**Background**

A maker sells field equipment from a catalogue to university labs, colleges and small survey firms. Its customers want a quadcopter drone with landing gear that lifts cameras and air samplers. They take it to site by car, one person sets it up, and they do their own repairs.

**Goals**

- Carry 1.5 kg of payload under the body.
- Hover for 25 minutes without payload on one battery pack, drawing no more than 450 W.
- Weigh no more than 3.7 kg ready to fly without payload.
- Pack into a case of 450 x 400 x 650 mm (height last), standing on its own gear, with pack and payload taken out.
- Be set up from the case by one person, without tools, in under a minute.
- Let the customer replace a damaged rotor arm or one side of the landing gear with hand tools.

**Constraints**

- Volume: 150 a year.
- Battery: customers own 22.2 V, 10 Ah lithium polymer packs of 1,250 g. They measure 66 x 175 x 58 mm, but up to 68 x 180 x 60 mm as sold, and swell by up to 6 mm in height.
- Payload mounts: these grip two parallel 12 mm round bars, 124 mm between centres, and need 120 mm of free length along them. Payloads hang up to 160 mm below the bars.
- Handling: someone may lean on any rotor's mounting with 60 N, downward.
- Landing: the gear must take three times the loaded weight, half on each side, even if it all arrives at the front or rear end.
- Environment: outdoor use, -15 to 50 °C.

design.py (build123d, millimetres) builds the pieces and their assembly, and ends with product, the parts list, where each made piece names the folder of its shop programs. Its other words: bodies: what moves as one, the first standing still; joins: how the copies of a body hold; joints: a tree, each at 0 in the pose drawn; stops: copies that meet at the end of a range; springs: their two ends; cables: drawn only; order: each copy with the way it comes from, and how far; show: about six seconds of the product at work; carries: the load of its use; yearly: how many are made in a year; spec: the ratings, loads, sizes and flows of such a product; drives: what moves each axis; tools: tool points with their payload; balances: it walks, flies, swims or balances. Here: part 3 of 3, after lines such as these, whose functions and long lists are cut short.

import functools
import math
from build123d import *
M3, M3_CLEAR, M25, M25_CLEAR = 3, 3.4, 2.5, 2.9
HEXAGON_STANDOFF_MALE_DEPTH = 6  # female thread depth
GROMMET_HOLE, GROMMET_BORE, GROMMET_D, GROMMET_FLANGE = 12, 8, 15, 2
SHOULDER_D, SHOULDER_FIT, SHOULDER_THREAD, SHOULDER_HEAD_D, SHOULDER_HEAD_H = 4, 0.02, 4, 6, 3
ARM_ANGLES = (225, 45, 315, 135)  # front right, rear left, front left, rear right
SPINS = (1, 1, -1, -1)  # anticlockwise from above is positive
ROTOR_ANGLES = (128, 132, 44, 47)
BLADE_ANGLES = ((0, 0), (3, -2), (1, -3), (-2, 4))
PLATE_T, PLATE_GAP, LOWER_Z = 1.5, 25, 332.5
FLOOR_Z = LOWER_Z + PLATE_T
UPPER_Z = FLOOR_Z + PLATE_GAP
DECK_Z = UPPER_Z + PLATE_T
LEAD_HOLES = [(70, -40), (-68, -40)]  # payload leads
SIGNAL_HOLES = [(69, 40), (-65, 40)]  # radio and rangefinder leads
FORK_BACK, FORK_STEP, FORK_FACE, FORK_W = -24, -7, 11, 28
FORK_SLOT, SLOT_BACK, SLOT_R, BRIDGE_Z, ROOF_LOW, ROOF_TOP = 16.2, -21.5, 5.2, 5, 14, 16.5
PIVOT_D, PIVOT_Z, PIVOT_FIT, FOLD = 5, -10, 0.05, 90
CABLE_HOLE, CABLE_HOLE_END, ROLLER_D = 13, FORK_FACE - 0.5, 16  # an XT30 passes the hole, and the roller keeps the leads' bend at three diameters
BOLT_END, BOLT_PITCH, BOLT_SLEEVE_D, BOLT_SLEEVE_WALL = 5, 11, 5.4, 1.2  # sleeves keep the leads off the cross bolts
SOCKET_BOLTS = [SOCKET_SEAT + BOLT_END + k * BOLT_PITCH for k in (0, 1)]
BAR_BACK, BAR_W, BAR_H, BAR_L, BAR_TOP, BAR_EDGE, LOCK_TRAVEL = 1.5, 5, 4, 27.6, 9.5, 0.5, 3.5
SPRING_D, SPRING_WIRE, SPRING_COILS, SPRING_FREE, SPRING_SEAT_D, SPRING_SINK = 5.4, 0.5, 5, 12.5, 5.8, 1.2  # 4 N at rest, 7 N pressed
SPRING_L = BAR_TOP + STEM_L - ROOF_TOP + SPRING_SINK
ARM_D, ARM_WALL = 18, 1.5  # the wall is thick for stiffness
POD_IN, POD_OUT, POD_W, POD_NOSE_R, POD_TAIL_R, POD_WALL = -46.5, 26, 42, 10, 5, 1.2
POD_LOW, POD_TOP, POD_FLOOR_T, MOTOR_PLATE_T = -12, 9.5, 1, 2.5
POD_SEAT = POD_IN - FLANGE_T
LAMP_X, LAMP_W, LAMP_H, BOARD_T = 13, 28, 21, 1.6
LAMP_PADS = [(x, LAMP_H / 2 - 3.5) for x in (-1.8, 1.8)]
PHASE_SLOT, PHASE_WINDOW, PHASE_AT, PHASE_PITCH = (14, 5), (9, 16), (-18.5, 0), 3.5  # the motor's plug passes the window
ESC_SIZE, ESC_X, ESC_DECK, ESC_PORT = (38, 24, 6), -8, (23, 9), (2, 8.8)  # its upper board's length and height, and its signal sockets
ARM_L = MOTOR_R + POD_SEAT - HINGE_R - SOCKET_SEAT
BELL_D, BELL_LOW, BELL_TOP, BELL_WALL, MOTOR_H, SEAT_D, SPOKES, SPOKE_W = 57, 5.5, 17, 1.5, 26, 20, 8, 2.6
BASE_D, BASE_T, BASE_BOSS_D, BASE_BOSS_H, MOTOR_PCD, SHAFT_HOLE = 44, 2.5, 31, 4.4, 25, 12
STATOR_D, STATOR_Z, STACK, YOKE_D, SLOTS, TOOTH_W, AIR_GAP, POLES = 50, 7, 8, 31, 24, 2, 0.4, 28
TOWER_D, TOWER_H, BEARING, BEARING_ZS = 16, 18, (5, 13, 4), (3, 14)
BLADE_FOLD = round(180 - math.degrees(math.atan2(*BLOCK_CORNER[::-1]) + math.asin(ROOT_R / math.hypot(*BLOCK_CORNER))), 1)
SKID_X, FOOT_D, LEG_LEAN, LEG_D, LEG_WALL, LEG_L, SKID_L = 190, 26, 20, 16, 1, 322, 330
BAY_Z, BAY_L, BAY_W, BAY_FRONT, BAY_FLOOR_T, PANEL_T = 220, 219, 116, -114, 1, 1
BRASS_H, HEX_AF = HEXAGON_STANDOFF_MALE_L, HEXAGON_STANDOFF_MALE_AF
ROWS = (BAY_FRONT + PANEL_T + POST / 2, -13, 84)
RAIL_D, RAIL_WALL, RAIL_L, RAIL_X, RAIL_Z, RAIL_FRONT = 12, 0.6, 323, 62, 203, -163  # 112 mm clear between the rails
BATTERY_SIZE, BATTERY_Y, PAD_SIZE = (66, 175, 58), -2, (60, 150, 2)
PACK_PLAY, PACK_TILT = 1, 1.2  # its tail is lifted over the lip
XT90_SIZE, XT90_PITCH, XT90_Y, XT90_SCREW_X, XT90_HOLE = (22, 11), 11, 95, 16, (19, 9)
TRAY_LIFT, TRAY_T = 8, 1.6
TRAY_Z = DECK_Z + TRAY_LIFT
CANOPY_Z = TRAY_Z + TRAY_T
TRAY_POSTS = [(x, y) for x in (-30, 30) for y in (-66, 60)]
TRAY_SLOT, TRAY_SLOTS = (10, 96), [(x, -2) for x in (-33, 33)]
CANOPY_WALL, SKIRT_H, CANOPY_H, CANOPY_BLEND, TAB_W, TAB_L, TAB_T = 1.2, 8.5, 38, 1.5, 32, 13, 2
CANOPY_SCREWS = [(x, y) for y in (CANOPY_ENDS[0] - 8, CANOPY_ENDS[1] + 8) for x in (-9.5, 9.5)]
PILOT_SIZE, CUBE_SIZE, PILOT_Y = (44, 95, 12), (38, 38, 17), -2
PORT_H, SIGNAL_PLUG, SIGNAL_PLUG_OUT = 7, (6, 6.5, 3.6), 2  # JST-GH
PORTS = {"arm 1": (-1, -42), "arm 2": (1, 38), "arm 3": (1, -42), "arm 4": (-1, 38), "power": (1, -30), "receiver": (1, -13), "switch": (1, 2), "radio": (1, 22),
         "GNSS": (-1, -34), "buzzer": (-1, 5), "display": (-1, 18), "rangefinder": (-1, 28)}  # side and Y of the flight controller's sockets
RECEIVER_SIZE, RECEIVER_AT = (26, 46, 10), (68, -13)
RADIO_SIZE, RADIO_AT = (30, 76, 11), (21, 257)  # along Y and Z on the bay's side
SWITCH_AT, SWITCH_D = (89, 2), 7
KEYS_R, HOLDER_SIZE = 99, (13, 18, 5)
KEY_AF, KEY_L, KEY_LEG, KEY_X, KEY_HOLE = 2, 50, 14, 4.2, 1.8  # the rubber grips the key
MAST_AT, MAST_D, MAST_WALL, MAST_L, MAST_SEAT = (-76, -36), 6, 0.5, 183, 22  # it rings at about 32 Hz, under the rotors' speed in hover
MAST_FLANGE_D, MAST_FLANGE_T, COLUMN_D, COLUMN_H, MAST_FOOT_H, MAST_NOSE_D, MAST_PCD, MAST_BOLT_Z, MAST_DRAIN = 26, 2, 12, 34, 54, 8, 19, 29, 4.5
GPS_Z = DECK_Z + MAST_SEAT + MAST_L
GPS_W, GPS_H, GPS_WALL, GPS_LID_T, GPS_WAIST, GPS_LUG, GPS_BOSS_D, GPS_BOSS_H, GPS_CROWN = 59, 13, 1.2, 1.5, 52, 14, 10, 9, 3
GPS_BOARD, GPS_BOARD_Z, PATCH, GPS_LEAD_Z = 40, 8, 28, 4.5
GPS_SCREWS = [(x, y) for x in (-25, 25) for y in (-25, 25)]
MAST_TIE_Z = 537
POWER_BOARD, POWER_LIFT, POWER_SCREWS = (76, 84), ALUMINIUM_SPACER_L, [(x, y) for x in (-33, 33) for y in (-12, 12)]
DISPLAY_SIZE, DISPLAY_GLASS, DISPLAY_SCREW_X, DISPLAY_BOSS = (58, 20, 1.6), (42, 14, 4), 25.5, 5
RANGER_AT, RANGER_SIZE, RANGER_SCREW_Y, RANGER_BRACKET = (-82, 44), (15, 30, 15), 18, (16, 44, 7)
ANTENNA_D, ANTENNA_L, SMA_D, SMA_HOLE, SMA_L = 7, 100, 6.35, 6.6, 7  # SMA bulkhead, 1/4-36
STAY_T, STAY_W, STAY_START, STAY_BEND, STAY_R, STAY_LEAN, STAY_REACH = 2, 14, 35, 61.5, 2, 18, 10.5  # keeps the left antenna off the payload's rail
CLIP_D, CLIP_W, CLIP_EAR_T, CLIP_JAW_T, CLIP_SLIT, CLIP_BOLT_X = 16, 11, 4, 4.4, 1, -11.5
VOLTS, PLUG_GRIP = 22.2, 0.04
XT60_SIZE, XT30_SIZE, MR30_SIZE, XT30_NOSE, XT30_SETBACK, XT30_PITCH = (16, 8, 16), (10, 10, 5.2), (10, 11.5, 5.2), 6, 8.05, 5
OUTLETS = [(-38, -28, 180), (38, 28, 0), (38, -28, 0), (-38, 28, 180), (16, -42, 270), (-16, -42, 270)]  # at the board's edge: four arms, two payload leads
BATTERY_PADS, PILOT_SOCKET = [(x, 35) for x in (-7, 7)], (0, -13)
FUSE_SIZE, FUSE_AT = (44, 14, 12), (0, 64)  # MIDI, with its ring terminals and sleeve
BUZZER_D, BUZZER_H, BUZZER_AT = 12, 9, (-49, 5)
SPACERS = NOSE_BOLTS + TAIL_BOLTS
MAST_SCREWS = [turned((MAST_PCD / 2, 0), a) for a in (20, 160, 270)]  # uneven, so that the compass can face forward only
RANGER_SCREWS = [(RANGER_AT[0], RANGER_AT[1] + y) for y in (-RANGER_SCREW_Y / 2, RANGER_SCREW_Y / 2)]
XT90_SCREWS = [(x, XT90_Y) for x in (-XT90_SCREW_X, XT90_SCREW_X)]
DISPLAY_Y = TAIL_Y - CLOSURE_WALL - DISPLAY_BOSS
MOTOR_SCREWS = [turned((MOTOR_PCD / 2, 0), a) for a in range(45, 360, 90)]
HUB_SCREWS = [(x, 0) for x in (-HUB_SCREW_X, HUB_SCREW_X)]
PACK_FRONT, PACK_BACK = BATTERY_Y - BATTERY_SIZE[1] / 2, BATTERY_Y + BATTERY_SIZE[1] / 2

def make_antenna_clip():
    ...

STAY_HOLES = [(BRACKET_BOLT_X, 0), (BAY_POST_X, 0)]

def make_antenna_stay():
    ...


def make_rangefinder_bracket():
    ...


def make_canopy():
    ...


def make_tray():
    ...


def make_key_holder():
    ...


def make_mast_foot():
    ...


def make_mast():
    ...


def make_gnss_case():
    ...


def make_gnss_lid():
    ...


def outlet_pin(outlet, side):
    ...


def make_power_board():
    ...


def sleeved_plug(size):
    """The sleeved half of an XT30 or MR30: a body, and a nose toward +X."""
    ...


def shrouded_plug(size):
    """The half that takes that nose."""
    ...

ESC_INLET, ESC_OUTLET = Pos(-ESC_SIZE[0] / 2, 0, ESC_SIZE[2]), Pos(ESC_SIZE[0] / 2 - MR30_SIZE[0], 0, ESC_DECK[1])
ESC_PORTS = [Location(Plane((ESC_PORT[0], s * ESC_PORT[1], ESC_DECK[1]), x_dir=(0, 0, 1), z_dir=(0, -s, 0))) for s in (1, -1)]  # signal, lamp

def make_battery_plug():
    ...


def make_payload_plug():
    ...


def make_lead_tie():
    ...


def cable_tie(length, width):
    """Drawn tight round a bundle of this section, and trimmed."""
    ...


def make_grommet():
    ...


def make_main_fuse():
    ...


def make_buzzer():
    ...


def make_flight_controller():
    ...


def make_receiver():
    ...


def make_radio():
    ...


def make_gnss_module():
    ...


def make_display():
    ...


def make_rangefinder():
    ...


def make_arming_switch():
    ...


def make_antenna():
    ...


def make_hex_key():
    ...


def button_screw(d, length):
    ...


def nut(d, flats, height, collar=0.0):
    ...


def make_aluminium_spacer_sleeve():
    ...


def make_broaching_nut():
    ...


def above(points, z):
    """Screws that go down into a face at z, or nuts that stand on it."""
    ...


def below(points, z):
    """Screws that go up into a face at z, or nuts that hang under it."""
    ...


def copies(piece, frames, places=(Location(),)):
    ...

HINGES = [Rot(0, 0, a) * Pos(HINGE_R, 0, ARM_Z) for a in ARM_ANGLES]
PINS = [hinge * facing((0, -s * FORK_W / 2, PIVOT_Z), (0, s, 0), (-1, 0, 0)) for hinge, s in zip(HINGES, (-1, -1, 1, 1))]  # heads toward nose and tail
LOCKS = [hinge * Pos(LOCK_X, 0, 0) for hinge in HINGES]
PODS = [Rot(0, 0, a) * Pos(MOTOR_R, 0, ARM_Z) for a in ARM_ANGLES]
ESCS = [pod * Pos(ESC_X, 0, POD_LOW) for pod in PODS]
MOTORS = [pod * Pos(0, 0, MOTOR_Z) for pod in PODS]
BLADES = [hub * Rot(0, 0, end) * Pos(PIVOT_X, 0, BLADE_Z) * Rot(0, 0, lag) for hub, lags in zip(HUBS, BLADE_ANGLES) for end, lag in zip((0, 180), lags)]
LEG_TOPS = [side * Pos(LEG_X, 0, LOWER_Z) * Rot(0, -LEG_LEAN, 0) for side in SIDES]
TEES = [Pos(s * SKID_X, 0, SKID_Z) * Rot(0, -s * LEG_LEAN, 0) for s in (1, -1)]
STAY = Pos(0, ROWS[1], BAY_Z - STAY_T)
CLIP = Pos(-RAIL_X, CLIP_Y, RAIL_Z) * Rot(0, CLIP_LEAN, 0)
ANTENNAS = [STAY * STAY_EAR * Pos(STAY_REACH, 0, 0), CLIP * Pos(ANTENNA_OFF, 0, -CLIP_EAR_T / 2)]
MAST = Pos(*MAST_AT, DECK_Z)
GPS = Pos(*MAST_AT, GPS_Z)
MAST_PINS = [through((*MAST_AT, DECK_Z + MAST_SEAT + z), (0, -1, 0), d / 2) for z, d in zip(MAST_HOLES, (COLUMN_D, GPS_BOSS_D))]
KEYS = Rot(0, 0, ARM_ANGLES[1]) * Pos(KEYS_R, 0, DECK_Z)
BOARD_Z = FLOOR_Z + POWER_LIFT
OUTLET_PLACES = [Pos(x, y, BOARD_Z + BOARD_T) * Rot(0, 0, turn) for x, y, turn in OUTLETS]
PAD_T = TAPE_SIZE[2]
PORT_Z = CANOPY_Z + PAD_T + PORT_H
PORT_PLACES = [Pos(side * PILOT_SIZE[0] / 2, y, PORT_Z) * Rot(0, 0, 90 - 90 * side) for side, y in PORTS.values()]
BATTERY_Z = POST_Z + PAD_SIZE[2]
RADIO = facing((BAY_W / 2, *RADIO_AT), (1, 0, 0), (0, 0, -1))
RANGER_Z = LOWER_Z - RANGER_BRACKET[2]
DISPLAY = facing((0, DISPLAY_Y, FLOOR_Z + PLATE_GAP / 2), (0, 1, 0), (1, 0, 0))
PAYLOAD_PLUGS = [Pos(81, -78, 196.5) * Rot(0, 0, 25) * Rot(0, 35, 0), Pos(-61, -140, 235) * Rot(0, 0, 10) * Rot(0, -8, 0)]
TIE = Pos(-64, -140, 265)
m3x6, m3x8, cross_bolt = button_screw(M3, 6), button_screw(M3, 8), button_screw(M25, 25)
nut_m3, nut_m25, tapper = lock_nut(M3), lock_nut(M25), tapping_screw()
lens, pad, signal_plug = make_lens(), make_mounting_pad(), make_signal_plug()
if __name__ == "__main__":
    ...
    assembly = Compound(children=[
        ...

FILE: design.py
        Pos(0, XT90_Y, LOWER_Z - 14) * make_battery_plug(),  # Battery plug-1
        *copies(button_screw(M25, 10), below(XT90_SCREWS, LOWER_Z - 3)),  # Inlet bolt
        *copies(nut_m25, above(XT90_SCREWS, FLOOR_Z)),  # Inlet nut
        Pos(*FUSE_AT, FLOOR_Z + PAD_T) * make_main_fuse(),  # Main fuse-1
        Pos(0, 0, BOARD_Z) * make_power_board(),  # Power board-1
        *copies(make_aluminium_spacer_sleeve(), above(POWER_SCREWS, FLOOR_Z)),  # Board spacer
        *copies(button_screw(M3, 14), above(POWER_SCREWS, BOARD_Z + BOARD_T)),  # Board bolt
        *copies(nut_m3, below(POWER_SCREWS, LOWER_Z)),  # Board nut
        *copies(sleeved_plug(XT30_SIZE), OUTLET_PLACES),  # Board socket
        *copies(shrouded_plug(XT30_SIZE), OUTLET_PLACES),  # Board plug
        *copies(make_payload_plug(), PAYLOAD_PLUGS),  # Payload plug
        TIE * make_lead_tie(),  # Lead tie-1
        *copies(make_grommet(), above(LEAD_HOLES + SIGNAL_HOLES, LOWER_Z)),  # Grommet
        *copies(cable_tie(5.2, 2.4), above(LEAD_HOLES, FLOOR_Z + GROMMET_FLANGE), [Rot(0, 0, 90)]),  # Lead stop

        Pos(0, 0, TRAY_Z) * make_tray(),  # Tray-1
        *copies(nut(M3, HEX_AF, TRAY_LIFT), above(TRAY_POSTS, DECK_Z)),  # Tray standoff
        *copies(button_screw(M3, 5), below(TRAY_POSTS, UPPER_Z) + above(TRAY_POSTS, CANOPY_Z)),  # Tray screw, thread lock
        *copies(make_broaching_nut(), below(CANOPY_SCREWS, TRAY_Z)),  # Tray nut
        Pos(0, 0, CANOPY_Z) * make_canopy(),  # Canopy-1
        *copies(m3x6, above(CANOPY_SCREWS, CANOPY_Z + TAB_T)),  # Canopy screw, thread lock
        Pos(0, PILOT_Y, CANOPY_Z + PAD_T) * make_flight_controller(),  # Flight controller-1
        *copies(signal_plug, PORT_PLACES),  # Signal plug
        *copies(pad, above([(x, PILOT_Y + y) for x in (-11, 11) for y in (-40, 40)], CANOPY_Z)),  # Mounting pad
        Pos(*RECEIVER_AT, DECK_Z + PAD_T) * make_receiver(),  # Control receiver-1
        *copies(pad, above([(RECEIVER_AT[0], RECEIVER_AT[1] + y) for y in (-14, 14)], DECK_Z)),  # Mounting pad
        RADIO * Pos(0, 0, PAD_T) * make_radio(),  # Telemetry radio-1
        *copies(pad, [RADIO], above([(0, -20), (0, 25)], 0)),  # Mounting pad
        Pos(*BUZZER_AT, FLOOR_Z + PAD_T) * make_buzzer(),  # Buzzer-1
        Pos(*BUZZER_AT, FLOOR_Z) * Rot(0, 0, 90) * pad,  # Mounting pad
        *copies(pad, above([(FUSE_AT[0] + x, FUSE_AT[1]) for x in (-11, 11)], FLOOR_Z)),  # Mounting pad
        GPS * Pos(0, 0, GPS_WALL) * pad,  # Mounting pad
        Pos(*SWITCH_AT, DECK_Z) * make_arming_switch(),  # Arming switch-1
        Pos(*SWITCH_AT, UPPER_Z) * Rot(180, 0, 0) * nut(SWITCH_D, 9, 2),  # Switch nut-1
        DISPLAY * make_display(),  # Status display-1
        *copies(tapper, [DISPLAY], below([(-DISPLAY_SCREW_X, 0), (DISPLAY_SCREW_X, 0)], -DISPLAY_SIZE[2])),  # Display screw
        Pos(*RANGER_AT, LOWER_Z) * make_rangefinder_bracket(),  # Rangefinder bracket-1
        Pos(*RANGER_AT, RANGER_Z) * make_rangefinder(),  # Rangefinder-1
        *copies(tapper, above(RANGER_SCREWS, FLOOR_Z) + below([(RANGER_AT[0], RANGER_AT[1] + s * RANGER_SCREW_Y) for s in (-1, 1)], RANGER_Z - 2)),  # Rangefinder screw
        STAY * make_antenna_stay(),  # Antenna stay-1
        *copies(m3x8, [STAY], below(STAY_HOLES, 0)),  # Stay screw, thread lock
        *copies(nut_m3, [STAY], above(STAY_HOLES[:1], STAY_T + BAY_FLOOR_T)),  # Stay nut
        CLIP * make_antenna_clip(),  # Antenna clip-1
        *copies(button_screw(M25, 8), [CLIP], below([(CLIP_BOLT_X, 0)], -CLIP_JAW_T / 2)),  # Clip bolt
        CLIP * Pos(CLIP_BOLT_X, 0, CLIP_JAW_T / 2) * Rot(0, 0, 90) * nut_m25,  # Clip nut-1
        *copies(make_antenna(), ANTENNAS),  # Antenna
        *[seat * Pos(0, 0, grip) * Rot(0, 0, 90) * nut(SMA_D, 8, 2) for seat, grip in zip(ANTENNAS, (STAY_T, CLIP_EAR_T))],  # Antenna nut
        KEYS * make_key_holder(),  # Key holder-1
        *copies(make_hex_key(), [KEYS], [Pos(-KEY_X, 0, HOLDER_SIZE[2] / 2), Pos(KEY_X, -5, HOLDER_SIZE[2] / 2) * Rot(180, 0, 0)]),  # Hex key

        MAST * make_mast_foot(),  # Mast foot-1
        *copies(button_screw(M25, 8), [MAST], above(MAST_SCREWS, MAST_FLANGE_T)),  # Mast bolt
        *copies(nut_m25, [MAST], below(MAST_SCREWS, -PLATE_T)),  # Mast nut
        MAST * Pos(0, 0, MAST_SEAT) * make_mast(),  # Mast-1
        *copies(button_screw(M25, 16), [head for head, _ in MAST_PINS]),  # Mast cross bolt
        *copies(nut_m25, [tail for _, tail in MAST_PINS]),  # Mast cross nut
        Pos(MAST_AT[0] + 2, MAST_AT[1], MAST_TIE_Z) * cable_tie(MAST_D + 4, MAST_D),  # Mast tie-1
        GPS * make_gnss_case(),  # GNSS case-1
        GPS * Pos(0, 0, GPS_BOARD_Z) * make_gnss_module(),  # GNSS module-1
        GPS * Pos(0, 0, GPS_H) * make_gnss_lid(),  # GNSS lid-1
        *copies(tapper, [GPS], above(GPS_SCREWS, GPS_H + GPS_LID_T)),  # Lid screw
    ])


# The product

def made(name, material, finish, folder=None):
    return {name: {"folder": folder or name.lower().replace(" ", "_"), "material": material, "finish": finish}}


def unit(name, sold_as, material, finish, grams, *threads):
    return {name: {"bought": sold_as, "material": material, "finish": finish, "grams": grams, **({"threads": list(threads)} if threads else {})}}


def carbon_tube(name, d, wall, length):
    grams = round(CARBON_DENSITY * math.pi * (d - wall) * wall * length / 1000, 1)
    return unit(name, f"roll-wrapped carbon fibre tube {d:g} x {d - 2 * wall:g}, cut to {length:g}", "carbon fibre and epoxy", CARBON, grams)


def standard(sold_as, finish, *names):
    return {name: {"bought": sold_as, "finish": finish} for name in names}


def thread(male, d, start, end, pitch=0.5):
    return {"male": male, "d": d, "pitch": pitch, "from": list(start), "to": list(end)}


def of(name, k, each=1):
    """The copies of a piece that belong to the k-th arm, leg or clamp."""
    return [f"{name}-{k * each + i + 1}" for i in range(each)]


def every(name, count):
    return of(name, 0, count)


def spot(frame, *point):
    return [round(v, 3) for v in (frame * Pos(*point)).position]


def heading(frame, *way):
    return [round(v, 6) for v in (frame * Pos(*way)).position - frame.position]


def put(names, way=None, travel=40, **more):
    return {"put": [names] if isinstance(names, str) else names, **({"from": list(way), "travel": travel} if way else {}), **more}


def group(name, *steps):
    return {"group": name, "steps": list(steps)}


def lead(d, *points, finish="black rubber", body="frame"):
    """A cable through (place, direction) points; a point may name another body as its third item."""
    return {"d": d, "finish": finish, "through": [[p[2] if len(p) > 2 else body, list(p[0]), list(p[1])] for p in points]}


ALLOY, STRONG_ALLOY, SHEET_ALLOY, STEEL = "aluminium 6061-T6", "aluminium 7075-T6", "aluminium 5052-H32", "alloy steel 42CrMo4"
LAMINATE, RUBBER, CARBON_DENSITY = "phenolic laminate", "rubber EPDM", 1.55
CARBON, ANODISED, NYLON, BLACK, BRIGHT, SOFT = "#242426 plastic", "black anodised", "#1c1c1e plastic", "blackened steel", "stainless steel", "black rubber"
MOTOR = "brushless outrunner motor 5008, 240 KV, 22.2 V, 550 W, 24N28P, shaft 5"
TOP, UNDER, FRONT, BACK, LEFT, RIGHT = (0, 0, 1), (0, 0, -1), (0, -1, 0), (0, 1, 0), (1, 0, 0), (-1, 0, 0)
ARMS = range(4)
LENSES = ["Red lens-1", "Green lens-1", "Red lens-2", "Green lens-2"]
BLADE_NAMES = every("Propeller blade CCW", 4) + every("Propeller blade CW", 4)

pieces = {
    **made("Lower plate", "carbon fibre and epoxy", CARBON), **made("Upper plate", "carbon fibre and epoxy", CARBON), **made("Leg pillar", ALLOY, ANODISED),
    **made("Fascia", "PA12", NYLON), **made("Side closure", "PA12", NYLON), **made("Rear closure", "PA12", NYLON),
    **made("Hinge fork", ALLOY, ANODISED), **made("Hinge socket", STRONG_ALLOY, ANODISED), **made("Pivot pin", STEEL, "nickel"),
    **made("Lock bar", STEEL, "nickel"), **made("Lock spring", "stainless steel 304", BRIGHT), **made("Lock button", ALLOY, "grey anodised"),
    **made("Lead roller", "PA12", NYLON), **made("Bolt sleeve", "PA12", NYLON), **made("Pod socket", ALLOY, ANODISED), **made("Pod shell", "PA12", NYLON),
    **made("Motor plate", ALLOY, ANODISED), **made("Pod floor", ALLOY, ANODISED),
    **made("Red lens", "PETG", "#f04848 plastic", "lens"), **made("Green lens", "PETG", "#22c060 plastic", "lens"), **made("Lamp board", "FR4", "white plastic"),
    **made("Propeller hub", STRONG_ALLOY, ANODISED), **made("Hub plate", ALLOY, ANODISED),
    **made("Propeller blade CCW", "PA6-GF30", "#2c2c2e plastic"), **made("Propeller blade CW", "PA6-GF30", "#2c2c2e plastic"),
    **made("Leg socket", ALLOY, ANODISED), **made("Skid tee", "PA12", NYLON), **made("Skid foot", RUBBER, SOFT),
    **made("Bay floor", ALLOY, ANODISED), **made("Bay front", LAMINATE, CARBON), **made("Bay side", LAMINATE, CARBON), **made("Bay post", ALLOY, ANODISED),
    **made("Rail bracket", ALLOY, ANODISED), **made("Rail clamp", "PA12", NYLON), **made("Rail liner", RUBBER, SOFT), **made("Payload rail", ALLOY, ANODISED),
    **made("Rail plug", RUBBER, SOFT), **made("Battery hoop", "PA12", NYLON), **made("Battery guide", "PA12", NYLON),
    **made("Battery pad", "foam", "black foam"), **made("Mounting pad", "foam", "black foam"), **made("Power board", "FR4", "black plastic"),
    **made("Tray", LAMINATE, CARBON), **made("Canopy", "PA12", NYLON), **made("Key holder", RUBBER, SOFT),
    **made("Rangefinder bracket", "PA12", NYLON), **made("Antenna clip", "PA12", NYLON), **made("Antenna stay", SHEET_ALLOY, ANODISED),
    **made("Mast foot", ALLOY, ANODISED), **made("Mast", STRONG_ALLOY, ANODISED), **made("GNSS case", "PA12", NYLON), **made("GNSS lid", "PA12", NYLON),

    **carbon_tube("Arm tube", ARM_D, ARM_WALL, ARM_L), **carbon_tube("Leg tube", LEG_D, LEG_WALL, LEG_L), **carbon_tube("Skid tube", LEG_D, LEG_WALL, SKID_L),
    **unit("Motor base", MOTOR, "aluminium 7075", ANODISED, 14, *[thread(False, M3, (x, y, 0), (x, y, BASE_BOSS_H)) for x, y in MOTOR_SCREWS]),
    **unit("Motor stator", MOTOR, "silicon steel", "dark grey paint", 48), **unit("Motor windings", MOTOR, "copper", "#6e1420 paint", 30),
    **unit("Motor bearing", MOTOR, "bearing steel", "steel", 2.3), **unit("Motor magnets", MOTOR, "neodymium", "nickel", 14),
    **unit("Motor bell", MOTOR, "aluminium and steel", ANODISED, 29, *[thread(False, M3, (x, y, MOTOR_H), (x, y, TOWER_H + 1.5)) for x, y in HUB_SCREWS]),
    **unit("Speed controller", "brushless speed controller, 6S 22.2 V, 40 A, sensorless, with heat spreader and sockets", "FR4 and aluminium", "#20242c plastic", 26),
    **unit("Controller plug", "XT30U socket, 30 A", "PA6", "#f0c020 plastic", 1), **unit("Motor plug", "MR30 plug, three poles, 30 A", "PA6", "#f0c020 plastic", 1.5),
    **unit("Pod plug", "JST-GH plug with latch, 1 A", "PBT", "white plastic", 0.1),
    **unit("Battery", "lithium polymer battery pack 6S, 22.2 V, 10 Ah, 25 C, with balance lead", "lithium polymer", "#30343c plastic", 1250),
    **unit("Battery strap", "hook-and-loop battery strap 20 x 350", "fabric", "black fabric", 6),
    **unit("Battery plug", "XT90-S anti-spark plug, 90 A", "PA6", "#f0c020 plastic", 12),
    **unit("Battery socket", "XT90E panel socket, 90 A", "PA6", "#f0c020 plastic", 10),
    **unit("Main fuse", "MIDI bolt-down fuse 100 A 32 V, on ring terminals in a shrink sleeve", "copper and PA6", "black plastic", 12),
    **unit("Board socket", "XT30PW board socket, 30 A", "PA6", "#f0c020 plastic", 1.2), **unit("Board plug", "XT30U plug, 30 A", "PA6", "#f0c020 plastic", 1),
    **unit("Payload plug", "XT60 plug, 60 A", "PA6", "#f0c020 plastic", 4), **unit("Lead tie", "cable tie 4.8 x 100", "PA6", "black plastic", 0.6),
    **unit("Flight controller", "flight controller module 5 V 2.5 W on a carrier, with IMUs, barometer, magnetometer and ADS-B receiver", "aluminium and PC",
           "#e06a18 plastic", 73),
    **unit("Signal plug", "JST-GH plug with latch, 1 A", "PBT", "white plastic", 0.1),
    **unit("Control receiver", "radio control receiver 2.4 GHz, 5 V 0.5 W", "ABS", "#303236 plastic", 14),
    **unit("Telemetry radio", "telemetry and video radio, 5 V 4 W, two antenna ports", "aluminium", ANODISED, 40),
    **unit("GNSS module", "GNSS and compass module 5 V 0.5 W, with patch antenna", "ceramic and FR4", "#e6dcd2 plastic", 22),
    **unit("Rangefinder", "laser rangefinder 12 m, 5 V 0.6 W", "ABS", "black plastic", 8),
    **unit("Status display", "LCD module 128 x 32, 5 V 0.1 W", "glass and FR4", "#30465a plastic", 7),
    **unit("Buzzer", "piezo buzzer 12 mm, 5 V", "PBT", "black plastic", 2),
    **unit("Arming switch", "panel push button 7 mm, momentary, 0.5 A", "brass", "black plastic", 2, thread(True, SWITCH_D, (0, 0, 0), (0, 0, -7), 0.75)),
    **unit("Switch nut", "panel nut M7 x 0.75", "brass", "nickel", 0.5, thread(False, SWITCH_D, (0, 0, 0), (0, 0, 2), 0.75)),
    **unit("Antenna", "dipole antenna with SMA bulkhead", "TPE", "black plastic", 7, thread(True, SMA_D, (0, 0, 0), (0, 0, SMA_L), 0.706)),
    **unit("Antenna nut", "SMA nut 1/4-36", "brass", "nickel", 0.4, thread(False, SMA_D, (0, 0, 0), (0, 0, 2), 0.706)),

    **unit("Hex key", "hex key 2 mm, ISO 2936", "steel", "steel", 1.7),
    **unit("Bay standoff", "male-female hexagon standoff M3 x 10 + 6, 5.5 across flats, brass", "brass", "brass", 2.23, thread(True, M3, (0, 0, -0.75), (0, 0, -6)),
           thread(False, M3, (0, 0, BRASS_H), (0, 0, 4))),
    **unit("Frame standoff", "male-female hexagon standoff M3 x 25 + 6, 5.5 across flats, aluminium", "aluminium", "aluminium", 1.8, thread(True, M3, (0, 0, -0.75), (0, 0, -6)),
           thread(False, M3, (0, 0, PLATE_GAP), (0, 0, PLATE_GAP - HEXAGON_STANDOFF_MALE_DEPTH))),
    **unit("Blade washer", "plastic washer M4, 4.3 x 12 x 1, wide, nylon", "pa66", "black plastic", 0.11),
    **unit("Plate washer", "plain washer M3, ISO 7089, 3.2 x 7 x 0.5, stainless", "stainless steel", BRIGHT, 0.12),
    **unit("Board spacer", "aluminium round spacer M3 x 5, plain, outside 6", "aluminium", "plain aluminium", 0.27),
    **unit("Mast tie", "cable tie 2.5 x 100, trimmed", "PA6", "black plastic", 0.1), **unit("Lead stop", "cable tie 2.5 x 100, trimmed", "PA6", "black plastic", 0.1),
    "Grommet": {"bought": "rubber grommet for a 12 mm hole, 12 x 8, 1.5 mm panel", "material": "rubber", "finish": SOFT, "grams": 0.75, "flexible": True},
    **unit("Tray nut", "broaching nut M3 for laminates, knurled shank, hole 4.2", "stainless steel", BRIGHT, 0.3, thread(False, M3, (0, 0, -1.5), (0, 0, 1.5))),
    **unit("Tray standoff", "hexagon standoff M3 x 8, female-female, 5.5 across flats, aluminium", "aluminium", "aluminium", 0.5,
           thread(False, M3, (0, 0, 0), (0, 0, TRAY_LIFT))),
    **unit("Shoulder screw, thread lock", "precision shoulder screw 4 x 10, M3 x 4, 12.9", "alloy steel 12.9", BLACK, 1.8,
           thread(True, M3, (0, 0, 0), (0, 0, -SHOULDER_THREAD))),
    **unit("Lock stem, thread lock", "precision shoulder screw 4 x 14, M3 x 4, stainless", "stainless steel 303", BRIGHT, 2.1,
           thread(True, M3, (0, 0, 0), (0, 0, -SHOULDER_THREAD))),

    **standard("ISO7380 M3x5", BLACK, "Tray screw, thread lock"),
    **standard("ISO7380 M3x6", BLACK, "Block screw, thread lock", "Motor screw, thread lock", "Floor screw, thread lock", "Clamp screw, thread lock",
               "Frame screw, thread lock"),
    **standard("ISO7380 M3x6", BRIGHT, "Canopy screw, thread lock", "Bay screw, thread lock"),
    **standard("ISO7380 M3x8", BLACK, "Fork screw, thread lock", "Corner screw, thread lock", "Stay screw, thread lock", "Deck screw, thread lock"),
    **standard("ISO7380 M3x10", BLACK, "Bracket bolt"), **standard("ISO7380 M3x14", BLACK, "Board bolt", "Leg screw, thread lock"),
    **standard("ISO7380 M3x20", BRIGHT, "Hub screw, thread lock"),
    **standard("ISO7380 M2.5x6", BRIGHT, "Panel screw, thread lock"), **standard("ISO7380 M2.5x8", BRIGHT, "Clip bolt", "Mast bolt"),
    **standard("ISO7380 M2.5x10", BRIGHT, "Inlet bolt"), **standard("ISO7380 M2.5x12", BRIGHT, "Tee bolt"), **standard("ISO7380 M2.5x16", BRIGHT, "Mast cross bolt"),
    **standard("ISO7380 M2.5x25", BLACK, "Socket bolt", "Leg bolt"), **standard("ISO7380 M2.5x25", BRIGHT, "Pod bolt"),
    **standard("ISO4762 M2.5x25", BLACK, "Pod screw, thread lock"),
    **standard("ISO10511 M3", BRIGHT, "Frame nut", "Bracket nut", "Stay nut", "Board nut"), **standard("ISO10511 M2.5", BLACK, "Socket nut", "Leg nut"),
    **standard("ISO10511 M2.5", BRIGHT, "Pod nut", "Tee nut", "Inlet nut", "Clip nut", "Mast nut", "Mast cross nut"),
    **standard("TAPPING 2.2x6.5", BLACK, "Display screw", "Rangefinder screw"),
    **standard("TAPPING 2.2x6.5", BRIGHT, "Lid screw"),  # all that is near the compass is stainless, and not magnetic
    **standard("ORING 4x1.5", SOFT, "Friction ring"),
    **standard("DIN6799 4", BLACK, "Pivot clip"),
    **standard("INSERT M3x4", "brass", "Clamp insert"),
}

ON_ARM = {"Hinge socket": 1, "Arm tube": 1, "Bolt sleeve": 2, "Socket bolt": 2, "Socket nut": 2, "Pod socket": 1, "Pod bolt": 2, "Pod nut": 2,
          "Pod shell": 1, "Motor plate": 1, "Pod floor": 1, "Controller plug": 1, "Motor plug": 1, "Pod plug": 2,
          "Block screw, thread lock": 4, "Pod screw, thread lock": 2, "Lamp board": 1, "Speed controller": 1, "Motor base": 1, "Motor stator": 1, "Motor windings": 1,
          "Motor bearing": 2, "Motor screw, thread lock": 4}
ON_ROTOR = {"Motor bell": 1, "Motor magnets": 1, "Propeller hub": 1, "Hub plate": 1, "Hub screw, thread lock": 2, "Shoulder screw, thread lock": 2, "Friction ring": 2,
            "Blade washer": 2}
bodies, joints, stops, joins, drives, springs = {"frame": ["Lower plate-1"]}, [], [], [], [], []
for k in ARMS:
    n = k + 1
    fork, socket, bar, stem, button = (f"{name}-{n}" for name in ("Hinge fork", "Hinge socket", "Lock bar", "Lock stem, thread lock", "Lock button"))
    bodies[f"arm {n}"] = [LENSES[k], *(copy for name, each in ON_ARM.items() for copy in of(name, k, each))]
    bodies[f"lock {n}"] = [bar, stem, button]
    bodies[f"rotor {n}"] = [copy for name, each in ON_ROTOR.items() for copy in of(name, k, each)]
    joints += [{"name": f"lock {n}", "type": "slide", "on": "frame", "moves": f"lock {n}", "at": spot(LOCKS[k], 0, 0, BAR_TOP), "axis": UNDER,
                "range": [0, LOCK_TRAVEL]},
               {"name": f"fold {n}", "type": "hinge", "on": "frame", "moves": f"arm {n}", "at": spot(HINGES[k], 0, 0, PIVOT_Z), "axis": heading(HINGES[k], 0, 1, 0),
                "range": [0, FOLD],
                "after": {f"lock {n}": LOCK_TRAVEL}, "holds_by": [bar, socket]},  # the bar holds the arm both spread and folded
               {"name": f"rotor {n}", "type": "hinge", "on": f"arm {n}", "moves": f"rotor {n}", "at": spot(MOTORS[k], 0, 0, STATOR_Z + STACK / 2),
                "axis": [0, 0, SPINS[k]]}]
    stops += [{"joint": f"lock {n}", "at": 0, "between": [bar, socket]}, {"joint": f"lock {n}", "at": LOCK_TRAVEL, "between": [button, fork]},
              {"joint": f"fold {n}", "at": 0, "between": [socket, fork]}, {"joint": f"fold {n}", "at": FOLD, "between": [socket, bar]}]
    springs += [{"copy": f"Lock spring-{n}", "from": ["frame", spot(LOCKS[k], 0, 0, ROOF_TOP - SPRING_SINK)],
                 "to": [f"lock {n}", spot(LOCKS[k], 0, 0, ROOF_TOP - SPRING_SINK + SPRING_L)]}]
    drives += [{"joint": f"rotor {n}", "by": [f"Motor stator-{n}", f"Motor bell-{n}"], "rated": 0.5, "peak": 0.85, "speed": 4400 * 6, "brake": False}]
    joins += [[f"Speed controller-{n}", f"Pod floor-{n}", "glue"]]  # by a thin thermal tape
    joins += [[f"Pivot clip-{n}", f"Pivot pin-{n}", "snap"], [button, stem, "glue"]]
    joins += [[f"Arm tube-{n}", end, "glue"] for end in (socket, f"Pod socket-{n}", *of("Bolt sleeve", k, 2))]  # epoxy takes up the play, and keeps carbon off metal
    joins += [[plug, f"Speed controller-{n}", "press"] for plug in (f"Controller plug-{n}", f"Motor plug-{n}", *of("Pod plug", k, 2))]  # by contacts and latches
    for end, lag in enumerate(BLADE_ANGLES[k]):
        j, name = 2 * k + end, f"blade {n}{'ab'[end]}"
        reach = [round(-BLADE_FOLD - lag, 1), round(BLADE_FOLD - lag, 1)]
        bodies[name] = [BLADE_NAMES[j]]
        joints += [{"name": name, "type": "hinge", "on": f"rotor {n}", "moves": name, "at": spot(BLADES[j], 0, 0, 0), "axis": TOP, "range": reach,
                    "holds_by": [f"Friction ring-{j + 1}", BLADE_NAMES[j]]}]
        stops += [{"joint": name, "at": at, "between": [BLADE_NAMES[j], f"Propeller hub-{n}"]} for at in reach]
    joins += [[f"Rail liner-{n}", f"Rail clamp-{n}", "press"], [f"Rail liner-{n}", f"Payload rail-{k % 2 + 1}", "press"],
              [f"Skid foot-{n}", f"Skid tube-{k // 2 + 1}", "press"], [f"Tray nut-{n}", "Tray-1", "press"]]  # the nut's knurl broaches its seat
    joins += [[f"Rail plug-{n}", f"Payload rail-{k % 2 + 1}", "press"]]
    joins += [[insert, f"Rail clamp-{n}", "press"] for insert in of("Clamp insert", k, 2)]  # knurled and set with heat
for n in (1, 2):
    joins += [[f"Skid tee-{n}", f"Leg tube-{n}", "clamp"], [f"Skid tee-{n}", f"Leg tube-{n}", "glue"], [f"Skid tee-{n}", f"Skid tube-{n}", "glue"],
              [f"Leg tube-{n}", f"Leg socket-{n}", "glue"], [f"Hex key-{n}", "Key holder-1", "press"]]
joins += [["Battery strap-1", "Battery-1", "tie"], ["Key holder-1", "Upper plate-1", "glue"]]  # the strap closes by hook and loop
TAPED = [("Tray-1", "Flight controller-1")] * 4 + [("Upper plate-1", "Control receiver-1")] * 2 + [("Bay side-2", "Telemetry radio-1")] * 2
TAPED += [("Lower plate-1", "Buzzer-1")] + [("Lower plate-1", "Main fuse-1")] * 2 + [("GNSS case-1", "GNSS module-1")]
PADS = every("Mounting pad", len(TAPED))
joins += [[pad_name, side, "glue"] for pad_name, sides in zip(PADS, TAPED) for side in sides]  # adhesive foam tape
# The XT plugs hold by their sprung contacts
joins += [join for n in range(1, len(OUTLETS) + 1) for join in ([f"Board socket-{n}", "Power board-1", "solder"], [f"Board plug-{n}", f"Board socket-{n}", "press"])]
joins += [[plug, "Flight controller-1", "press"] for plug in every("Signal plug", len(PORTS))]  # each is held by its own latch
joins += [["Battery pad-1", "Bay floor-1", "glue"], ["Antenna clip-1", "Payload rail-2", "clamp"], ["Mast tie-1", "Mast-1", "tie"],
          ["Battery plug-1", "Battery socket-1", "press"], ["Mast-1", "GNSS case-1", "glue"]]


def arm_steps(k):
    """The finished harness is laid through the tube first. Its plugs then pass the sockets' bores, and the pod is plugged up while its sides are open."""
    n, out, side, other = k + 1, heading(HINGES[k], 1, 0, 0), heading(HINGES[k], 0, 1, 0), heading(HINGES[k], 0, -1, 0)
    motor = [copy for name in ("Motor base", "Motor stator", "Motor windings", "Motor bell", "Motor magnets") for copy in of(name, k)] + of("Motor bearing", k, 2)
    block_screws, sleeves, inward = of("Block screw, thread lock", k, 4), of("Bolt sleeve", k, 2), heading(HINGES[k], -1, 0, 0)
    return group(f"arm {n}",
                 put(f"Arm tube-{n}"), put(sleeves[0], inward), put(sleeves[1], out), put(f"Hinge socket-{n}", inward), put(f"Pod socket-{n}", out),
                 put(of("Socket bolt", k, 2) + of("Pod bolt", k, 2), other), put(of("Socket nut", k, 2) + of("Pod nut", k, 2), side),
                 group(f"floor {n}", put(f"Pod floor-{n}"), put(f"Speed controller-{n}", TOP), put(f"Controller plug-{n}", inward), put(of("Pod plug", k, 2), TOP)),
                 put(f"@floor {n}", UNDER), put(block_screws[2:], UNDER),
                 group(f"motor {n}", put(f"Motor plate-{n}"), put(motor, TOP), put(of("Motor screw, thread lock", k, 4), UNDER)), put(f"@motor {n}", TOP),
                 put(block_screws[:2], TOP), put(f"Motor plug-{n}", path=[heading(HINGES[k], *move) for move in ((-XT30_NOSE - 1, 0, 0), (0, 0, 3.5), (0, POD_W, 0))]),
                 group(f"shell {n}", put(f"Pod shell-{n}"), put(LENSES[k], TOP), put(f"Lamp board-{n}", TOP)), put(f"@shell {n}", out, 80),
                 put(of("Pod screw, thread lock", k, 2), UNDER),
                 put(f"Hinge fork-{n}", inward), put(f"Lead roller-{n}", UNDER), put(f"Pivot pin-{n}", heading(PINS[k], 0, 0, -1)), put(f"Pivot clip-{n}", out, 10),
                 put(f"Lock bar-{n}", side), put(f"Lock spring-{n}", TOP), put(f"Lock stem, thread lock-{n}", TOP), put(f"Lock button-{n}", TOP))


def leg_steps(k):
    n, top, tee = k + 1, LEG_TOPS[k], TEES[k]
    down, feet = heading(top, 0, 0, -1), of("Skid foot", k, 2)
    return group(f"leg {n}",
                 put(f"Leg socket-{n}"), put(f"Leg tube-{n}", down), put(of("Leg bolt", k, 2), heading(top, 1, 0, 0)), put(of("Leg nut", k, 2), heading(top, -1, 0, 0)),
                 put(f"Skid tee-{n}", down, 50), put(f"Skid tube-{n}", FRONT, 200), put(of("Tee bolt", k, 2), heading(tee, 1, 0, 0)),
                 put(of("Tee nut", k, 2), heading(tee, -1, 0, 0)),
                 put(feet[0], FRONT), put(feet[1], BACK))


def propeller_steps(k):
    """Blades are weighed and paired within 0.02 g, and each propeller is balanced on a mandrel."""
    n = k + 1
    return group(f"propeller {n}",
                 put(f"Propeller hub-{n}"), put(BLADE_NAMES[2 * k:2 * k + 2], TOP), put(of("Friction ring", k, 2), TOP), put(of("Blade washer", k, 2), TOP),
                 put(f"Hub plate-{n}", TOP), put(of("Shoulder screw, thread lock", k, 2), TOP))


def clamp_steps(k):
    n = k + 1
    return group(f"clamp {n}", put(f"Rail clamp-{n}"), put(of("Clamp insert", k, 2), TOP), put(f"Rail liner-{n}", FRONT), put(f"Rail bracket-{n}", TOP),
                 put(of("Clamp screw, thread lock", k, 2), TOP))


def antenna_steps(k, holder, *more):
    n, up, down = k + 1, heading(ANTENNAS[k], 0, 0, 1), heading(ANTENNAS[k], 0, 0, -1)
    return group(f"antenna {n}", put(holder), put(f"Antenna-{n}", down), put(f"Antenna nut-{n}", up), *(put(name, way) for name, way in zip(more, (down, up))))


panel_screws, fork_screws, tray_screws, ranger_screws, washers = (every(name, count) for name, count in (
    ("Panel screw, thread lock", 16), ("Fork screw, thread lock", 32), ("Tray screw, thread lock", 8), ("Rangefinder screw", 4), ("Plate washer", 48)))
order = [
    put("Lower plate-1"), put(of("Grommet", 1, 2), UNDER), put(every("Board spacer", 4), TOP),
    group("board", put("Power board-1"), put(every("Board socket", 6), TOP)), put("@board", TOP), put(every("Board bolt", 4), TOP), put(every("Board nut", 4), UNDER),
    put("Battery socket-1", UNDER), put(every("Inlet bolt", 2), UNDER), put(every("Inlet nut", 2), TOP),
    put("Rangefinder bracket-1", UNDER), put(ranger_screws[:2], TOP), put("Rangefinder-1", UNDER), put(ranger_screws[2:], UNDER),
    put(PADS[8:11], TOP), put(["Buzzer-1", "Main fuse-1"], TOP),
    *(step for k in ARMS for step in (arm_steps(k), put(f"@arm {k + 1}", TOP))), put(washers[:16], UNDER), put(fork_screws[:16], UNDER),
    *(put(f"Board plug-{k + 1}", heading(place, 1, 0, 0), XT30_NOSE + 1) for k, place in enumerate(OUTLET_PLACES)),
    put(of("Grommet", 0, 2), UNDER), put(every("Lead stop", 2), in_place="tied"),  # these grommets come on the payload leads, whose XT30 passes the bare hole
    put(every("Frame standoff", len(SPACERS)) + every("Leg pillar", 4), TOP), put(washers[16:22], UNDER), put(every("Frame screw, thread lock", len(SPACERS)), UNDER),
    *(step for k in (0, 1) for step in (leg_steps(k), put(f"@leg {k + 1}", UNDER))), put(every("Leg screw, thread lock", 8), UNDER),
    group("bay",
          put("Bay floor-1"), put(["Battery pad-1", "Battery hoop-1", "Battery guide-1"], TOP), put(every("Bay post", 6), TOP), put("Floor screw, thread lock-1", UNDER),
          put("Bay front-1", FRONT), put(panel_screws[:4], FRONT), put("Bay side-1", RIGHT), put(panel_screws[4:10], RIGHT), put("Bay side-2", LEFT),
          put(panel_screws[10:], LEFT),
          antenna_steps(0, "Antenna stay-1"), put("@antenna 1", UNDER), put(every("Stay screw, thread lock", 2), UNDER), put("Stay nut-1", TOP),
          *(step for k in ARMS for step in (clamp_steps(k), put(f"@clamp {k + 1}", UNDER))),
          put(every("Corner screw, thread lock", 4) + every("Bracket bolt", 4), UNDER), put(every("Bracket nut", 4), TOP), put(every("Bay standoff", 6), TOP),
          put(PADS[6:8], LEFT), put("Telemetry radio-1", LEFT),
          put(every("Payload rail", 2), FRONT, RAIL_L), antenna_steps(1, "Antenna clip-1", "Clip bolt-1", "Clip nut-1"), put("@antenna 2", FRONT, 50),
          put(of("Rail plug", 0, 2), FRONT), put(of("Rail plug", 1, 2), BACK)),
    put("@bay", UNDER), put(washers[22:28], TOP), put(every("Bay screw, thread lock", 6), TOP),
    put(["Fascia-1", *every("Side closure", 2)], TOP),
    group("tail", put("Rear closure-1"), put("Status display-1", FRONT), put(every("Display screw", 2), FRONT)), put("@tail", TOP),
    group("deck",
          put("Upper plate-1"), put(every("Tray standoff", 4), TOP), put(tray_screws[:4], UNDER), put("Arming switch-1", TOP), put("Switch nut-1", UNDER),
          put("Key holder-1", TOP), put("Mast foot-1", TOP), put(every("Mast bolt", 3), TOP), put(every("Mast nut", 3), UNDER)),
    put("@deck", TOP), put(washers[28:], TOP), put(fork_screws[16:] + every("Deck screw, thread lock", 4) + every("Frame nut", 6), TOP),
    group("tray", put("Tray-1"), put(every("Tray nut", 4), UNDER)), put("@tray", TOP), put(tray_screws[4:], TOP),
    put(PADS[:6], TOP), put(["Flight controller-1", "Control receiver-1"], TOP),
    *(put(f"Signal plug-{k + 1}", heading(place, 1, 0, 0), SIGNAL_PLUG[0]) for k, place in enumerate(PORT_PLACES)), put("Canopy-1", TOP),
    put(every("Canopy screw, thread lock", 4), TOP),
    group("mast",
          put("GNSS case-1"), put("Mast-1", UNDER), put("Mast cross bolt-2", FRONT), put("Mast cross nut-2", BACK), put(PADS[11], TOP), put("GNSS module-1", TOP),
          put("GNSS lid-1", TOP), put(every("Lid screw", 4), TOP)),
    put("@mast", TOP), put("Mast cross bolt-1", FRONT), put("Mast cross nut-1", BACK), put("Mast tie-1", in_place="tied"),
    put("Hex key-1", heading(KEYS, 0, 1, 0)), put("Hex key-2", heading(KEYS, 0, -1, 0)), put("Payload plug-1", LEFT), put("Payload plug-2", FRONT),
    put("Lead tie-1", in_place="tied"),
    *(step for k in ARMS for step in (propeller_steps(k), put(f"@propeller {k + 1}", TOP))), put(every("Hub screw, thread lock", 8), TOP),
    put("Battery-1", heading(Rot(PACK_TILT, 0, 0), *BACK), 220, turn={"at": [0, PACK_FRONT, BATTERY_Z + BATTERY_SIZE[2]], "axis": LEFT, "angle": PACK_TILT}),
    put("Battery strap-1", in_place="tied"), put("Battery plug-1", UNDER, 12),
]

# Supply rails
#   22.2 V, 30 to 38 A in loaded hover: battery, XT90 plug (the hard isolation), 10 AWG pair, 100 A fuse, shunt on the power board.
#     From there a 14 AWG pair with an XT30 at each end goes to each 40 A speed controller, and a thinner pair to the right-hand payload plug (3 A, fused at 5 A).
#     Full throttle is 4,230 rpm, 27 N and 20 A a motor at 22.2 V, and 4,400 rpm, 29 N and 23 A on a fresh pack: the 240 KV winding allows no more.
#     The flight controller reads the shunt, and holds the sum under 85 A. The XT plugs are named by their peak current, and bear half of it for good.
#     The arms have no fuses of their own, as one lost rotor drops a quadcopter; each speed controller limits its current.
#     The pack has no cut-off of its own, which would drop the aircraft: the flight controller reads its volts and lands before it is flat.
#   12 V, 1.5 A: step-down converter on the power board, for the left-hand payload plug.
#   5 V, 1.7 A: step-down converter on the power board, six-core lead to the flight controller with the current and voltage signals.
# Each motor: three phases by an MR30 plug from the speed controller in its pod, which has its signal lead from the flight controller. No brake, no encoder.
# Each lamp board: 22.2 V, 20 mA, fused at 0.25 A, by a latched plug from its speed controller; a loop in the leads lets the shell slide off.
# GNSS and compass, receiver, radio, rangefinder, display and buzzer: 5 V and data from the flight controller, by a latched plug each; a coaxial lead from the radio to each antenna.
# Stop: the arming switch and the transmitter's motor stop take the signal from all four speed controllers.
LOFT_Z, OUTLET_Z = UPPER_Z - 4.5, BOARD_Z + BOARD_T + XT30_SIZE[2] / 2
SLOT_X, PLUG_X = TRAY_SLOTS[1][0], PILOT_SIZE[0] / 2 + SIGNAL_PLUG_OUT
POWER_LEAD, SIGNAL_LEAD, PHASE_LEAD, LAMP_LEAD, RED = 3.2, 1.8, 2.4, 1.2, "#b01818 plastic"


def from_pilot(port, to_loft=True, aside=0.0):
    """Out of the flight controller's side, down through the tray and, mostly, on under the deck."""
    s, y = PORTS[port][0], PORTS[port][1] + aside
    points = [((s * PLUG_X, y, PORT_Z), (s, 0, 0)), ((s * SLOT_X, y, PORT_Z - 9), UNDER)]
    return points + [((s * SLOT_X, y, LOFT_Z + 9), UNDER), ((s * (SLOT_X + 9), y, LOFT_Z), (s, 0, 0))] * to_loft


def slack(sx, sy, wider, z):
    """A loop between the plates, which pays out what the fold draws through the fork."""
    return [((sx * (79 + wider), sy * 40, z), (0, sy, 0)), ((sx * (70 + wider), sy * 58, z), (-0.3 * sx, sy, 0))]


def through_arm(k, d, in_hinge, in_tube, under):
    """Over the hinge's roller, then along the tube, under or over the bolts' sleeves; in_hinge and in_tube are its places across the arm."""
    hinge, arm, out = HINGES[k], f"arm {k + 1}", heading(HINGES[k], 1, 0, 0)
    on_roller, z = PIVOT_Z + (ROLLER_D + d) / 2 + 0.1, (BOLT_SLEEVE_D + d + 0.4) / 2 * (-1 if under else 1)
    return [(spot(hinge, FORK_BACK - 2, in_hinge, on_roller - 1), out), (spot(hinge, -2, in_hinge, on_roller), out), (spot(hinge, 1, in_hinge, on_roller), out, arm),
            (spot(hinge, SOCKET_BOLTS[0] - 1, in_tube, z), out, arm), (spot(PODS[k], POD_SEAT - 2, in_tube, z), out, arm)]


cables = []
for k, outlet in enumerate(OUTLETS[:4]):
    sx, sy, arm, pod, esc = math.copysign(1, outlet[0]), math.copysign(1, outlet[1]), f"arm {k + 1}", PODS[k], ESCS[k]
    way = functools.partial(heading, pod)
    for side, finish in ((1, "black rubber"), (-1, RED)):  # minus is on the left all the way out, as at the board's socket
        plug = [((outlet[0] + sx * reach, outlet_pin(outlet, side)[1], OUTLET_Z), (sx, 0, 0)) for reach in (XT30_SIZE[0], 28)]
        inlet = spot(esc * ESC_INLET, -XT30_SIZE[0], side * XT30_PITCH / 2, XT30_SIZE[2] / 2)
        cables.append(lead(POWER_LEAD, *plug, *slack(sx, sy, -1.8 * side * sx * sy, OUTLET_Z + 1), *through_arm(k, POWER_LEAD, 2.7 * side, 1.7 * side, True),
                           (inlet, way(1, 0, 0), arm), finish=finish))
    cables.append(lead(SIGNAL_LEAD, *from_pilot(arm), ((sx * 66, sy * 29, OUTLET_Z + 6), (sx, 0, 0)), *slack(sx, sy, 0, OUTLET_Z + 4.5),
                       *through_arm(k, SIGNAL_LEAD, 0, 0, False), (spot(pod, -24, ESC_PORT[1] - 1, 4.5), way(1, 0.3, 0), arm),
                       (spot(pod, -12, ESC_PORT[1], 4.5), way(1, 0, 0), arm), (spot(esc * ESC_PORTS[0], SIGNAL_PLUG_OUT, 0, 0), UNDER, arm), finish="white plastic"))
    for y in (-PHASE_PITCH, 0, PHASE_PITCH):
        cables.append(lead(PHASE_LEAD, (spot(MOTORS[k], PHASE_AT[0], y, STATOR_Z - 2.4), UNDER), (spot(pod, PHASE_AT[0], y, POD_TOP - 1), UNDER),
                           (spot(esc * ESC_OUTLET, -MR30_SIZE[0], y, MR30_SIZE[2] / 2), way(1, 0, 0)), body=arm))
    for (y, z), off in zip(LAMP_PADS, (-0.7, 0.7)):
        loop = [((-11, -10, 3.2), (-1, -0.3, 0)), ((-28, -15.5, 4), (-1, 0, 0)), ((-32.2, -11.3, 4.5), (0, 1, 0)), ((-28, -7, 5), (1, 0, 0)), ((-2, -7, 6), (1, 0, 0))]
        cables.append(lead(LAMP_LEAD, (spot(esc, ESC_PORT[0] + off, -ESC_PORT[1], ESC_DECK[1] + SIGNAL_PLUG_OUT), TOP),
                           *((spot(pod * Pos(0, 0, off), *at), way(*along)) for at, along in loop), (spot(pod, LAMP_X, y, POD_LOW + LAMP_H / 2 + z), way(1, 0, 0)), body=arm))
(minus_pad, plus_pad), (fuse_x, fuse_y), pin_x = BATTERY_PADS, FUSE_AT, XT90_PITCH / 2
fuse_end, fuse_z, pad_z = FUSE_SIZE[0] / 2, FLOOR_Z + PAD_T + FUSE_SIZE[2] / 2, BOARD_Z + BOARD_T
for pin, finish in ((pin_x, "black rubber"), (-pin_x, RED)):
    cables.append(lead(5, ((pin, PACK_BACK, BATTERY_Z + 22), BACK), ((pin, PACK_BACK + 22, BATTERY_Z + 44), TOP), ((pin, XT90_Y, LOWER_Z - 28), TOP), finish=finish))
cables += [
    lead(5, ((pin_x, XT90_Y, LOWER_Z + 4), TOP), ((pin_x - 2, XT90_Y - 18, LOFT_Z), (-0.2, -1, 0)), ((minus_pad[0] + 3, minus_pad[1] + 15, LOFT_Z + 1), (-0.2, -1, 0)),
         ((*minus_pad, pad_z), UNDER)),
    lead(5, ((-pin_x, XT90_Y, LOWER_Z + 4), TOP), ((fuse_x - fuse_end, XT90_Y, fuse_z + 8), RIGHT), ((fuse_x - fuse_end - 16, fuse_y + 16, fuse_z + 3), (0, -1, -0.2)),
         ((fuse_x - fuse_end, fuse_y, fuse_z), LEFT), finish=RED),
    lead(5, ((fuse_x + fuse_end, fuse_y, fuse_z), LEFT), ((fuse_x + fuse_end + 15, fuse_y - 15, fuse_z + 6), (0, -1, 0.25)), ((fuse_x + fuse_end, plus_pad[1], LOFT_Z), RIGHT),
         ((*plus_pad, pad_z), UNDER), finish=RED),
]
for pole in (-1, 1):
    (lx, ly), (rx, ry), gap, nose, over = *LEAD_HOLES, 1.4 * pole, OUTLETS[4][1] - XT30_SIZE[0], OUTLET_Z + 9
    cables.append(lead(2.4, ((OUTLETS[4][0] + 2.5 * pole, nose, OUTLET_Z), FRONT), ((34, -66 + gap, over - 3), LEFT), ((lx - 10, ly - 6 + gap, over), (1, 0.7, 0)),
                       ((lx, ly + gap, FLOOR_Z + 6), UNDER), ((lx, ly + gap, LOWER_Z - 4), UNDER), ((76, -48 + gap, 290), UNDER),
                       ((78, -46 + gap, 232), (0, -0.1, -1)), (spot(PAYLOAD_PLUGS[0], 3.6 * pole, 0, 0), heading(PAYLOAD_PLUGS[0], 0, 0, -1))))
    cables.append(lead(2.4, ((OUTLETS[5][0] + 2.5 * pole, nose, OUTLET_Z), FRONT), ((-34, -66 - gap, over - 3), RIGHT), ((rx + 10, ry - 6 - gap, over), (-1, 0.7, 0)),
                       ((rx, ry - gap, FLOOR_Z + 6), UNDER), ((rx, ry - gap, LOWER_Z - 3), UNDER), ((-66 + gap, -70, 317), (0, -1, -0.15)),
                       ((-65 + gap, -124, 297), (0, -1, -1)), (spot(TIE, gap, 0, 8), UNDER), (spot(TIE, gap, 0, -4), UNDER),
                       (spot(PAYLOAD_PLUGS[1], 3.6 * pole, 0, 0), heading(PAYLOAD_PLUGS[1], 0, 0, -1))))
(radio_x, radio_y), (ranger_x, ranger_y), (mast_x, mast_y), (_, gnss_y) = *SIGNAL_HOLES, MAST_AT, PORTS["GNSS"]
radio_side, radio_low, radio_top = BAY_W / 2 + PAD_T + RADIO_SIZE[2] / 2, RADIO_AT[1] - RADIO_SIZE[0] / 2, RADIO_AT[1] + RADIO_SIZE[0] / 2
cables += [
    lead(2.2, *from_pilot("power")[:3], ((SLOT_X - 9, -27, LOFT_Z + 1), (-1, 0.5, 0)), ((PILOT_SOCKET[0] + 9, PILOT_SOCKET[1] - 3, LOFT_Z + 1), (-1, 0.5, 0)),
         ((*PILOT_SOCKET, BOARD_Z + BOARD_T + 4), UNDER)),
    lead(1.8, *from_pilot("receiver", False), ((SLOT_X + 7, RECEIVER_AT[1], DECK_Z + 4), LEFT),
         ((RECEIVER_AT[0] - RECEIVER_SIZE[0] / 2, RECEIVER_AT[1], DECK_Z + 5), LEFT)),
    lead(1.8, *from_pilot("switch"), ((SWITCH_AT[0] - SWITCH_D / 2, SWITCH_AT[1], DECK_Z - 10), LEFT)),
    lead(2, *from_pilot("radio"), ((radio_x - 12, radio_y - 6, LOFT_Z - 2), (1, 0.5, -0.2)), ((radio_x, radio_y, FLOOR_Z + 3), UNDER),
         ((radio_x, radio_y, LOWER_Z - 6), UNDER), ((radio_side, radio_y + 8, radio_top), UNDER)),
    lead(1.8, *from_pilot("buzzer"), ((BUZZER_AT[0], BUZZER_AT[1] + 3, FLOOR_Z + PAD_T + BUZZER_H), UNDER)),
    lead(1.8, *from_pilot("display"), ((-52, 40, LOFT_Z), BACK), ((-30, 80, LOFT_Z + 1), (0.5, 1, 0)), ((-18, DISPLAY_Y - DISPLAY_SIZE[2], LOFT_Z), BACK)),
    *(lead(1.6, *from_pilot("rangefinder", aside=y), ((ranger_x + 11, ranger_y - 3 + y, LOFT_Z - 2), (-1, 0.4, -0.2)), ((ranger_x, ranger_y + y, FLOOR_Z + 3), UNDER),
           ((ranger_x, ranger_y + y, LOWER_Z - 6), UNDER), ((RANGER_AT[0] + RANGER_SIZE[0] / 2, ranger_y + y, RANGER_Z - 8), RIGHT)) for y in (-1, 1)),
    lead(2.6, ((mast_x + GPS_BOARD / 2 - 5, mast_y, GPS_Z + GPS_LEAD_Z), LEFT), ((mast_x + 22, mast_y, GPS_Z + GPS_LEAD_Z), LEFT),
         ((mast_x + 31, mast_y, GPS_Z - 5), UNDER), ((mast_x + 20, mast_y, GPS_Z - 15), (-1, 0, -0.3)),
         ((mast_x + 5, mast_y, MAST_TIE_Z + 1), UNDER), ((mast_x + 8, mast_y, 490), UNDER), ((mast_x + 5, mast_y - 4, 445), (-0.2, 0, -1)),
         ((mast_x - 6, mast_y - 5, 410), (-0.2, 0, -1)), ((mast_x - 14, mast_y - 7, 379), UNDER),
         ((mast_x - 2, mast_y - 17, DECK_Z + 4), LEFT), ((-56, -42, DECK_Z + 3), (1, 0.7, 0)), ((-SLOT_X - 8.5, gnss_y, DECK_Z + 2.5), LEFT),
         ((-SLOT_X, gnss_y, PORT_Z - 8.5), TOP), ((-PLUG_X, gnss_y, PORT_Z), LEFT)),
    lead(1.2, ((radio_side, RADIO_AT[0] - RADIO_SIZE[1] / 2, RADIO_AT[1] + 6), FRONT), ((radio_side + 2, ROWS[1] - 13, RADIO_AT[1] - 3), UNDER),
         (spot(ANTENNAS[0], 0, 0, SMA_L), heading(ANTENNAS[0], 0, 0, -1))),
    lead(1.2, ((radio_side, 15, radio_low), UNDER), ((radio_side, 15, BAY_Z + 6), UNDER), ((BAY_W / 2 - 2, 15, BAY_Z - 1), RIGHT), ((-30, 15, BAY_Z - 1), RIGHT),
         ((-45, 0, BAY_Z - 1), FRONT), ((-45, -70, BAY_Z - 1), FRONT), ((-47, -100, BAY_Z - 9), FRONT),
         (spot(ANTENNAS[1], 0, SMA_D / 2, SMA_L - 0.5), FRONT)),  # taped to the floor's underside, clear of the strap and the payload
]


def all_four(name, value):
    return {f"{name} {k + 1}": value for k in ARMS}


def blades(angle):
    """Both blades of each rotor swung toward its arm."""
    inboard = [1 if math.sin(math.radians(a - turn)) < 0 else -1 for a, turn in zip(ARM_ANGLES, ROTOR_ANGLES)]
    return {f"blade {k + 1}{end}": way * inboard[k] * angle for k in ARMS for end, way in (("a", 1), ("b", -1))}


def swing(angle):
    """Unlock the arms, move them, and let the locks spring in."""
    return [{"move": all_four("lock", LOCK_TRAVEL), "seconds": 0.2}, {"move": all_four("fold", angle), "seconds": 1.1}, {"move": all_four("lock", 0), "seconds": 0.25}]


product = {
    "name": "Aurelia X4 Standard quadcopter drone with folding arms",
    "yearly": 150,
    "pieces": pieces, "bodies": bodies, "joins": joins, "joints": joints, "stops": stops, "springs": springs, "drives": drives, "cables": cables, "order": order,
    "tools": [{"on": f"Payload rail-{n}", "at": [s * RAIL_X, 0, RAIL_Z - RAIL_D / 2], "payload_kg": 0.75} for n, s in ((1, 1), (2, -1))],  # 1.5 kg on the pair
    "balances": True,  # it flies
    "carries": [{"on": every("Payload rail", 2), "newtons": 15}],
    "show": [{"move": all_four("rotor", 1440), "seconds": 2.2, "steady": True}, {"move": blades(75), "seconds": 0.6},
             *swing(FOLD), *swing(0), {"move": blades(0), "seconds": 0.6}],
    "spec": {"grams": 4120, "volts": VOLTS, "watts": 450, "run_hours": 0.42, "use": "outdoor", "celsius": [-15, 50], "rpm": 4400,  # mass, power and time without payload
             "loads": [{"on": "Motor plate-1", "newtons": 29, "way": TOP, "at": spot(MOTORS[0], 0, 0, 0)},  # full thrust
                       {"on": "Motor plate-1", "newtons": 60, "way": UNDER, "at": spot(MOTORS[0], 0, 0, 0)}]},  # a hand that tips the aircraft
}
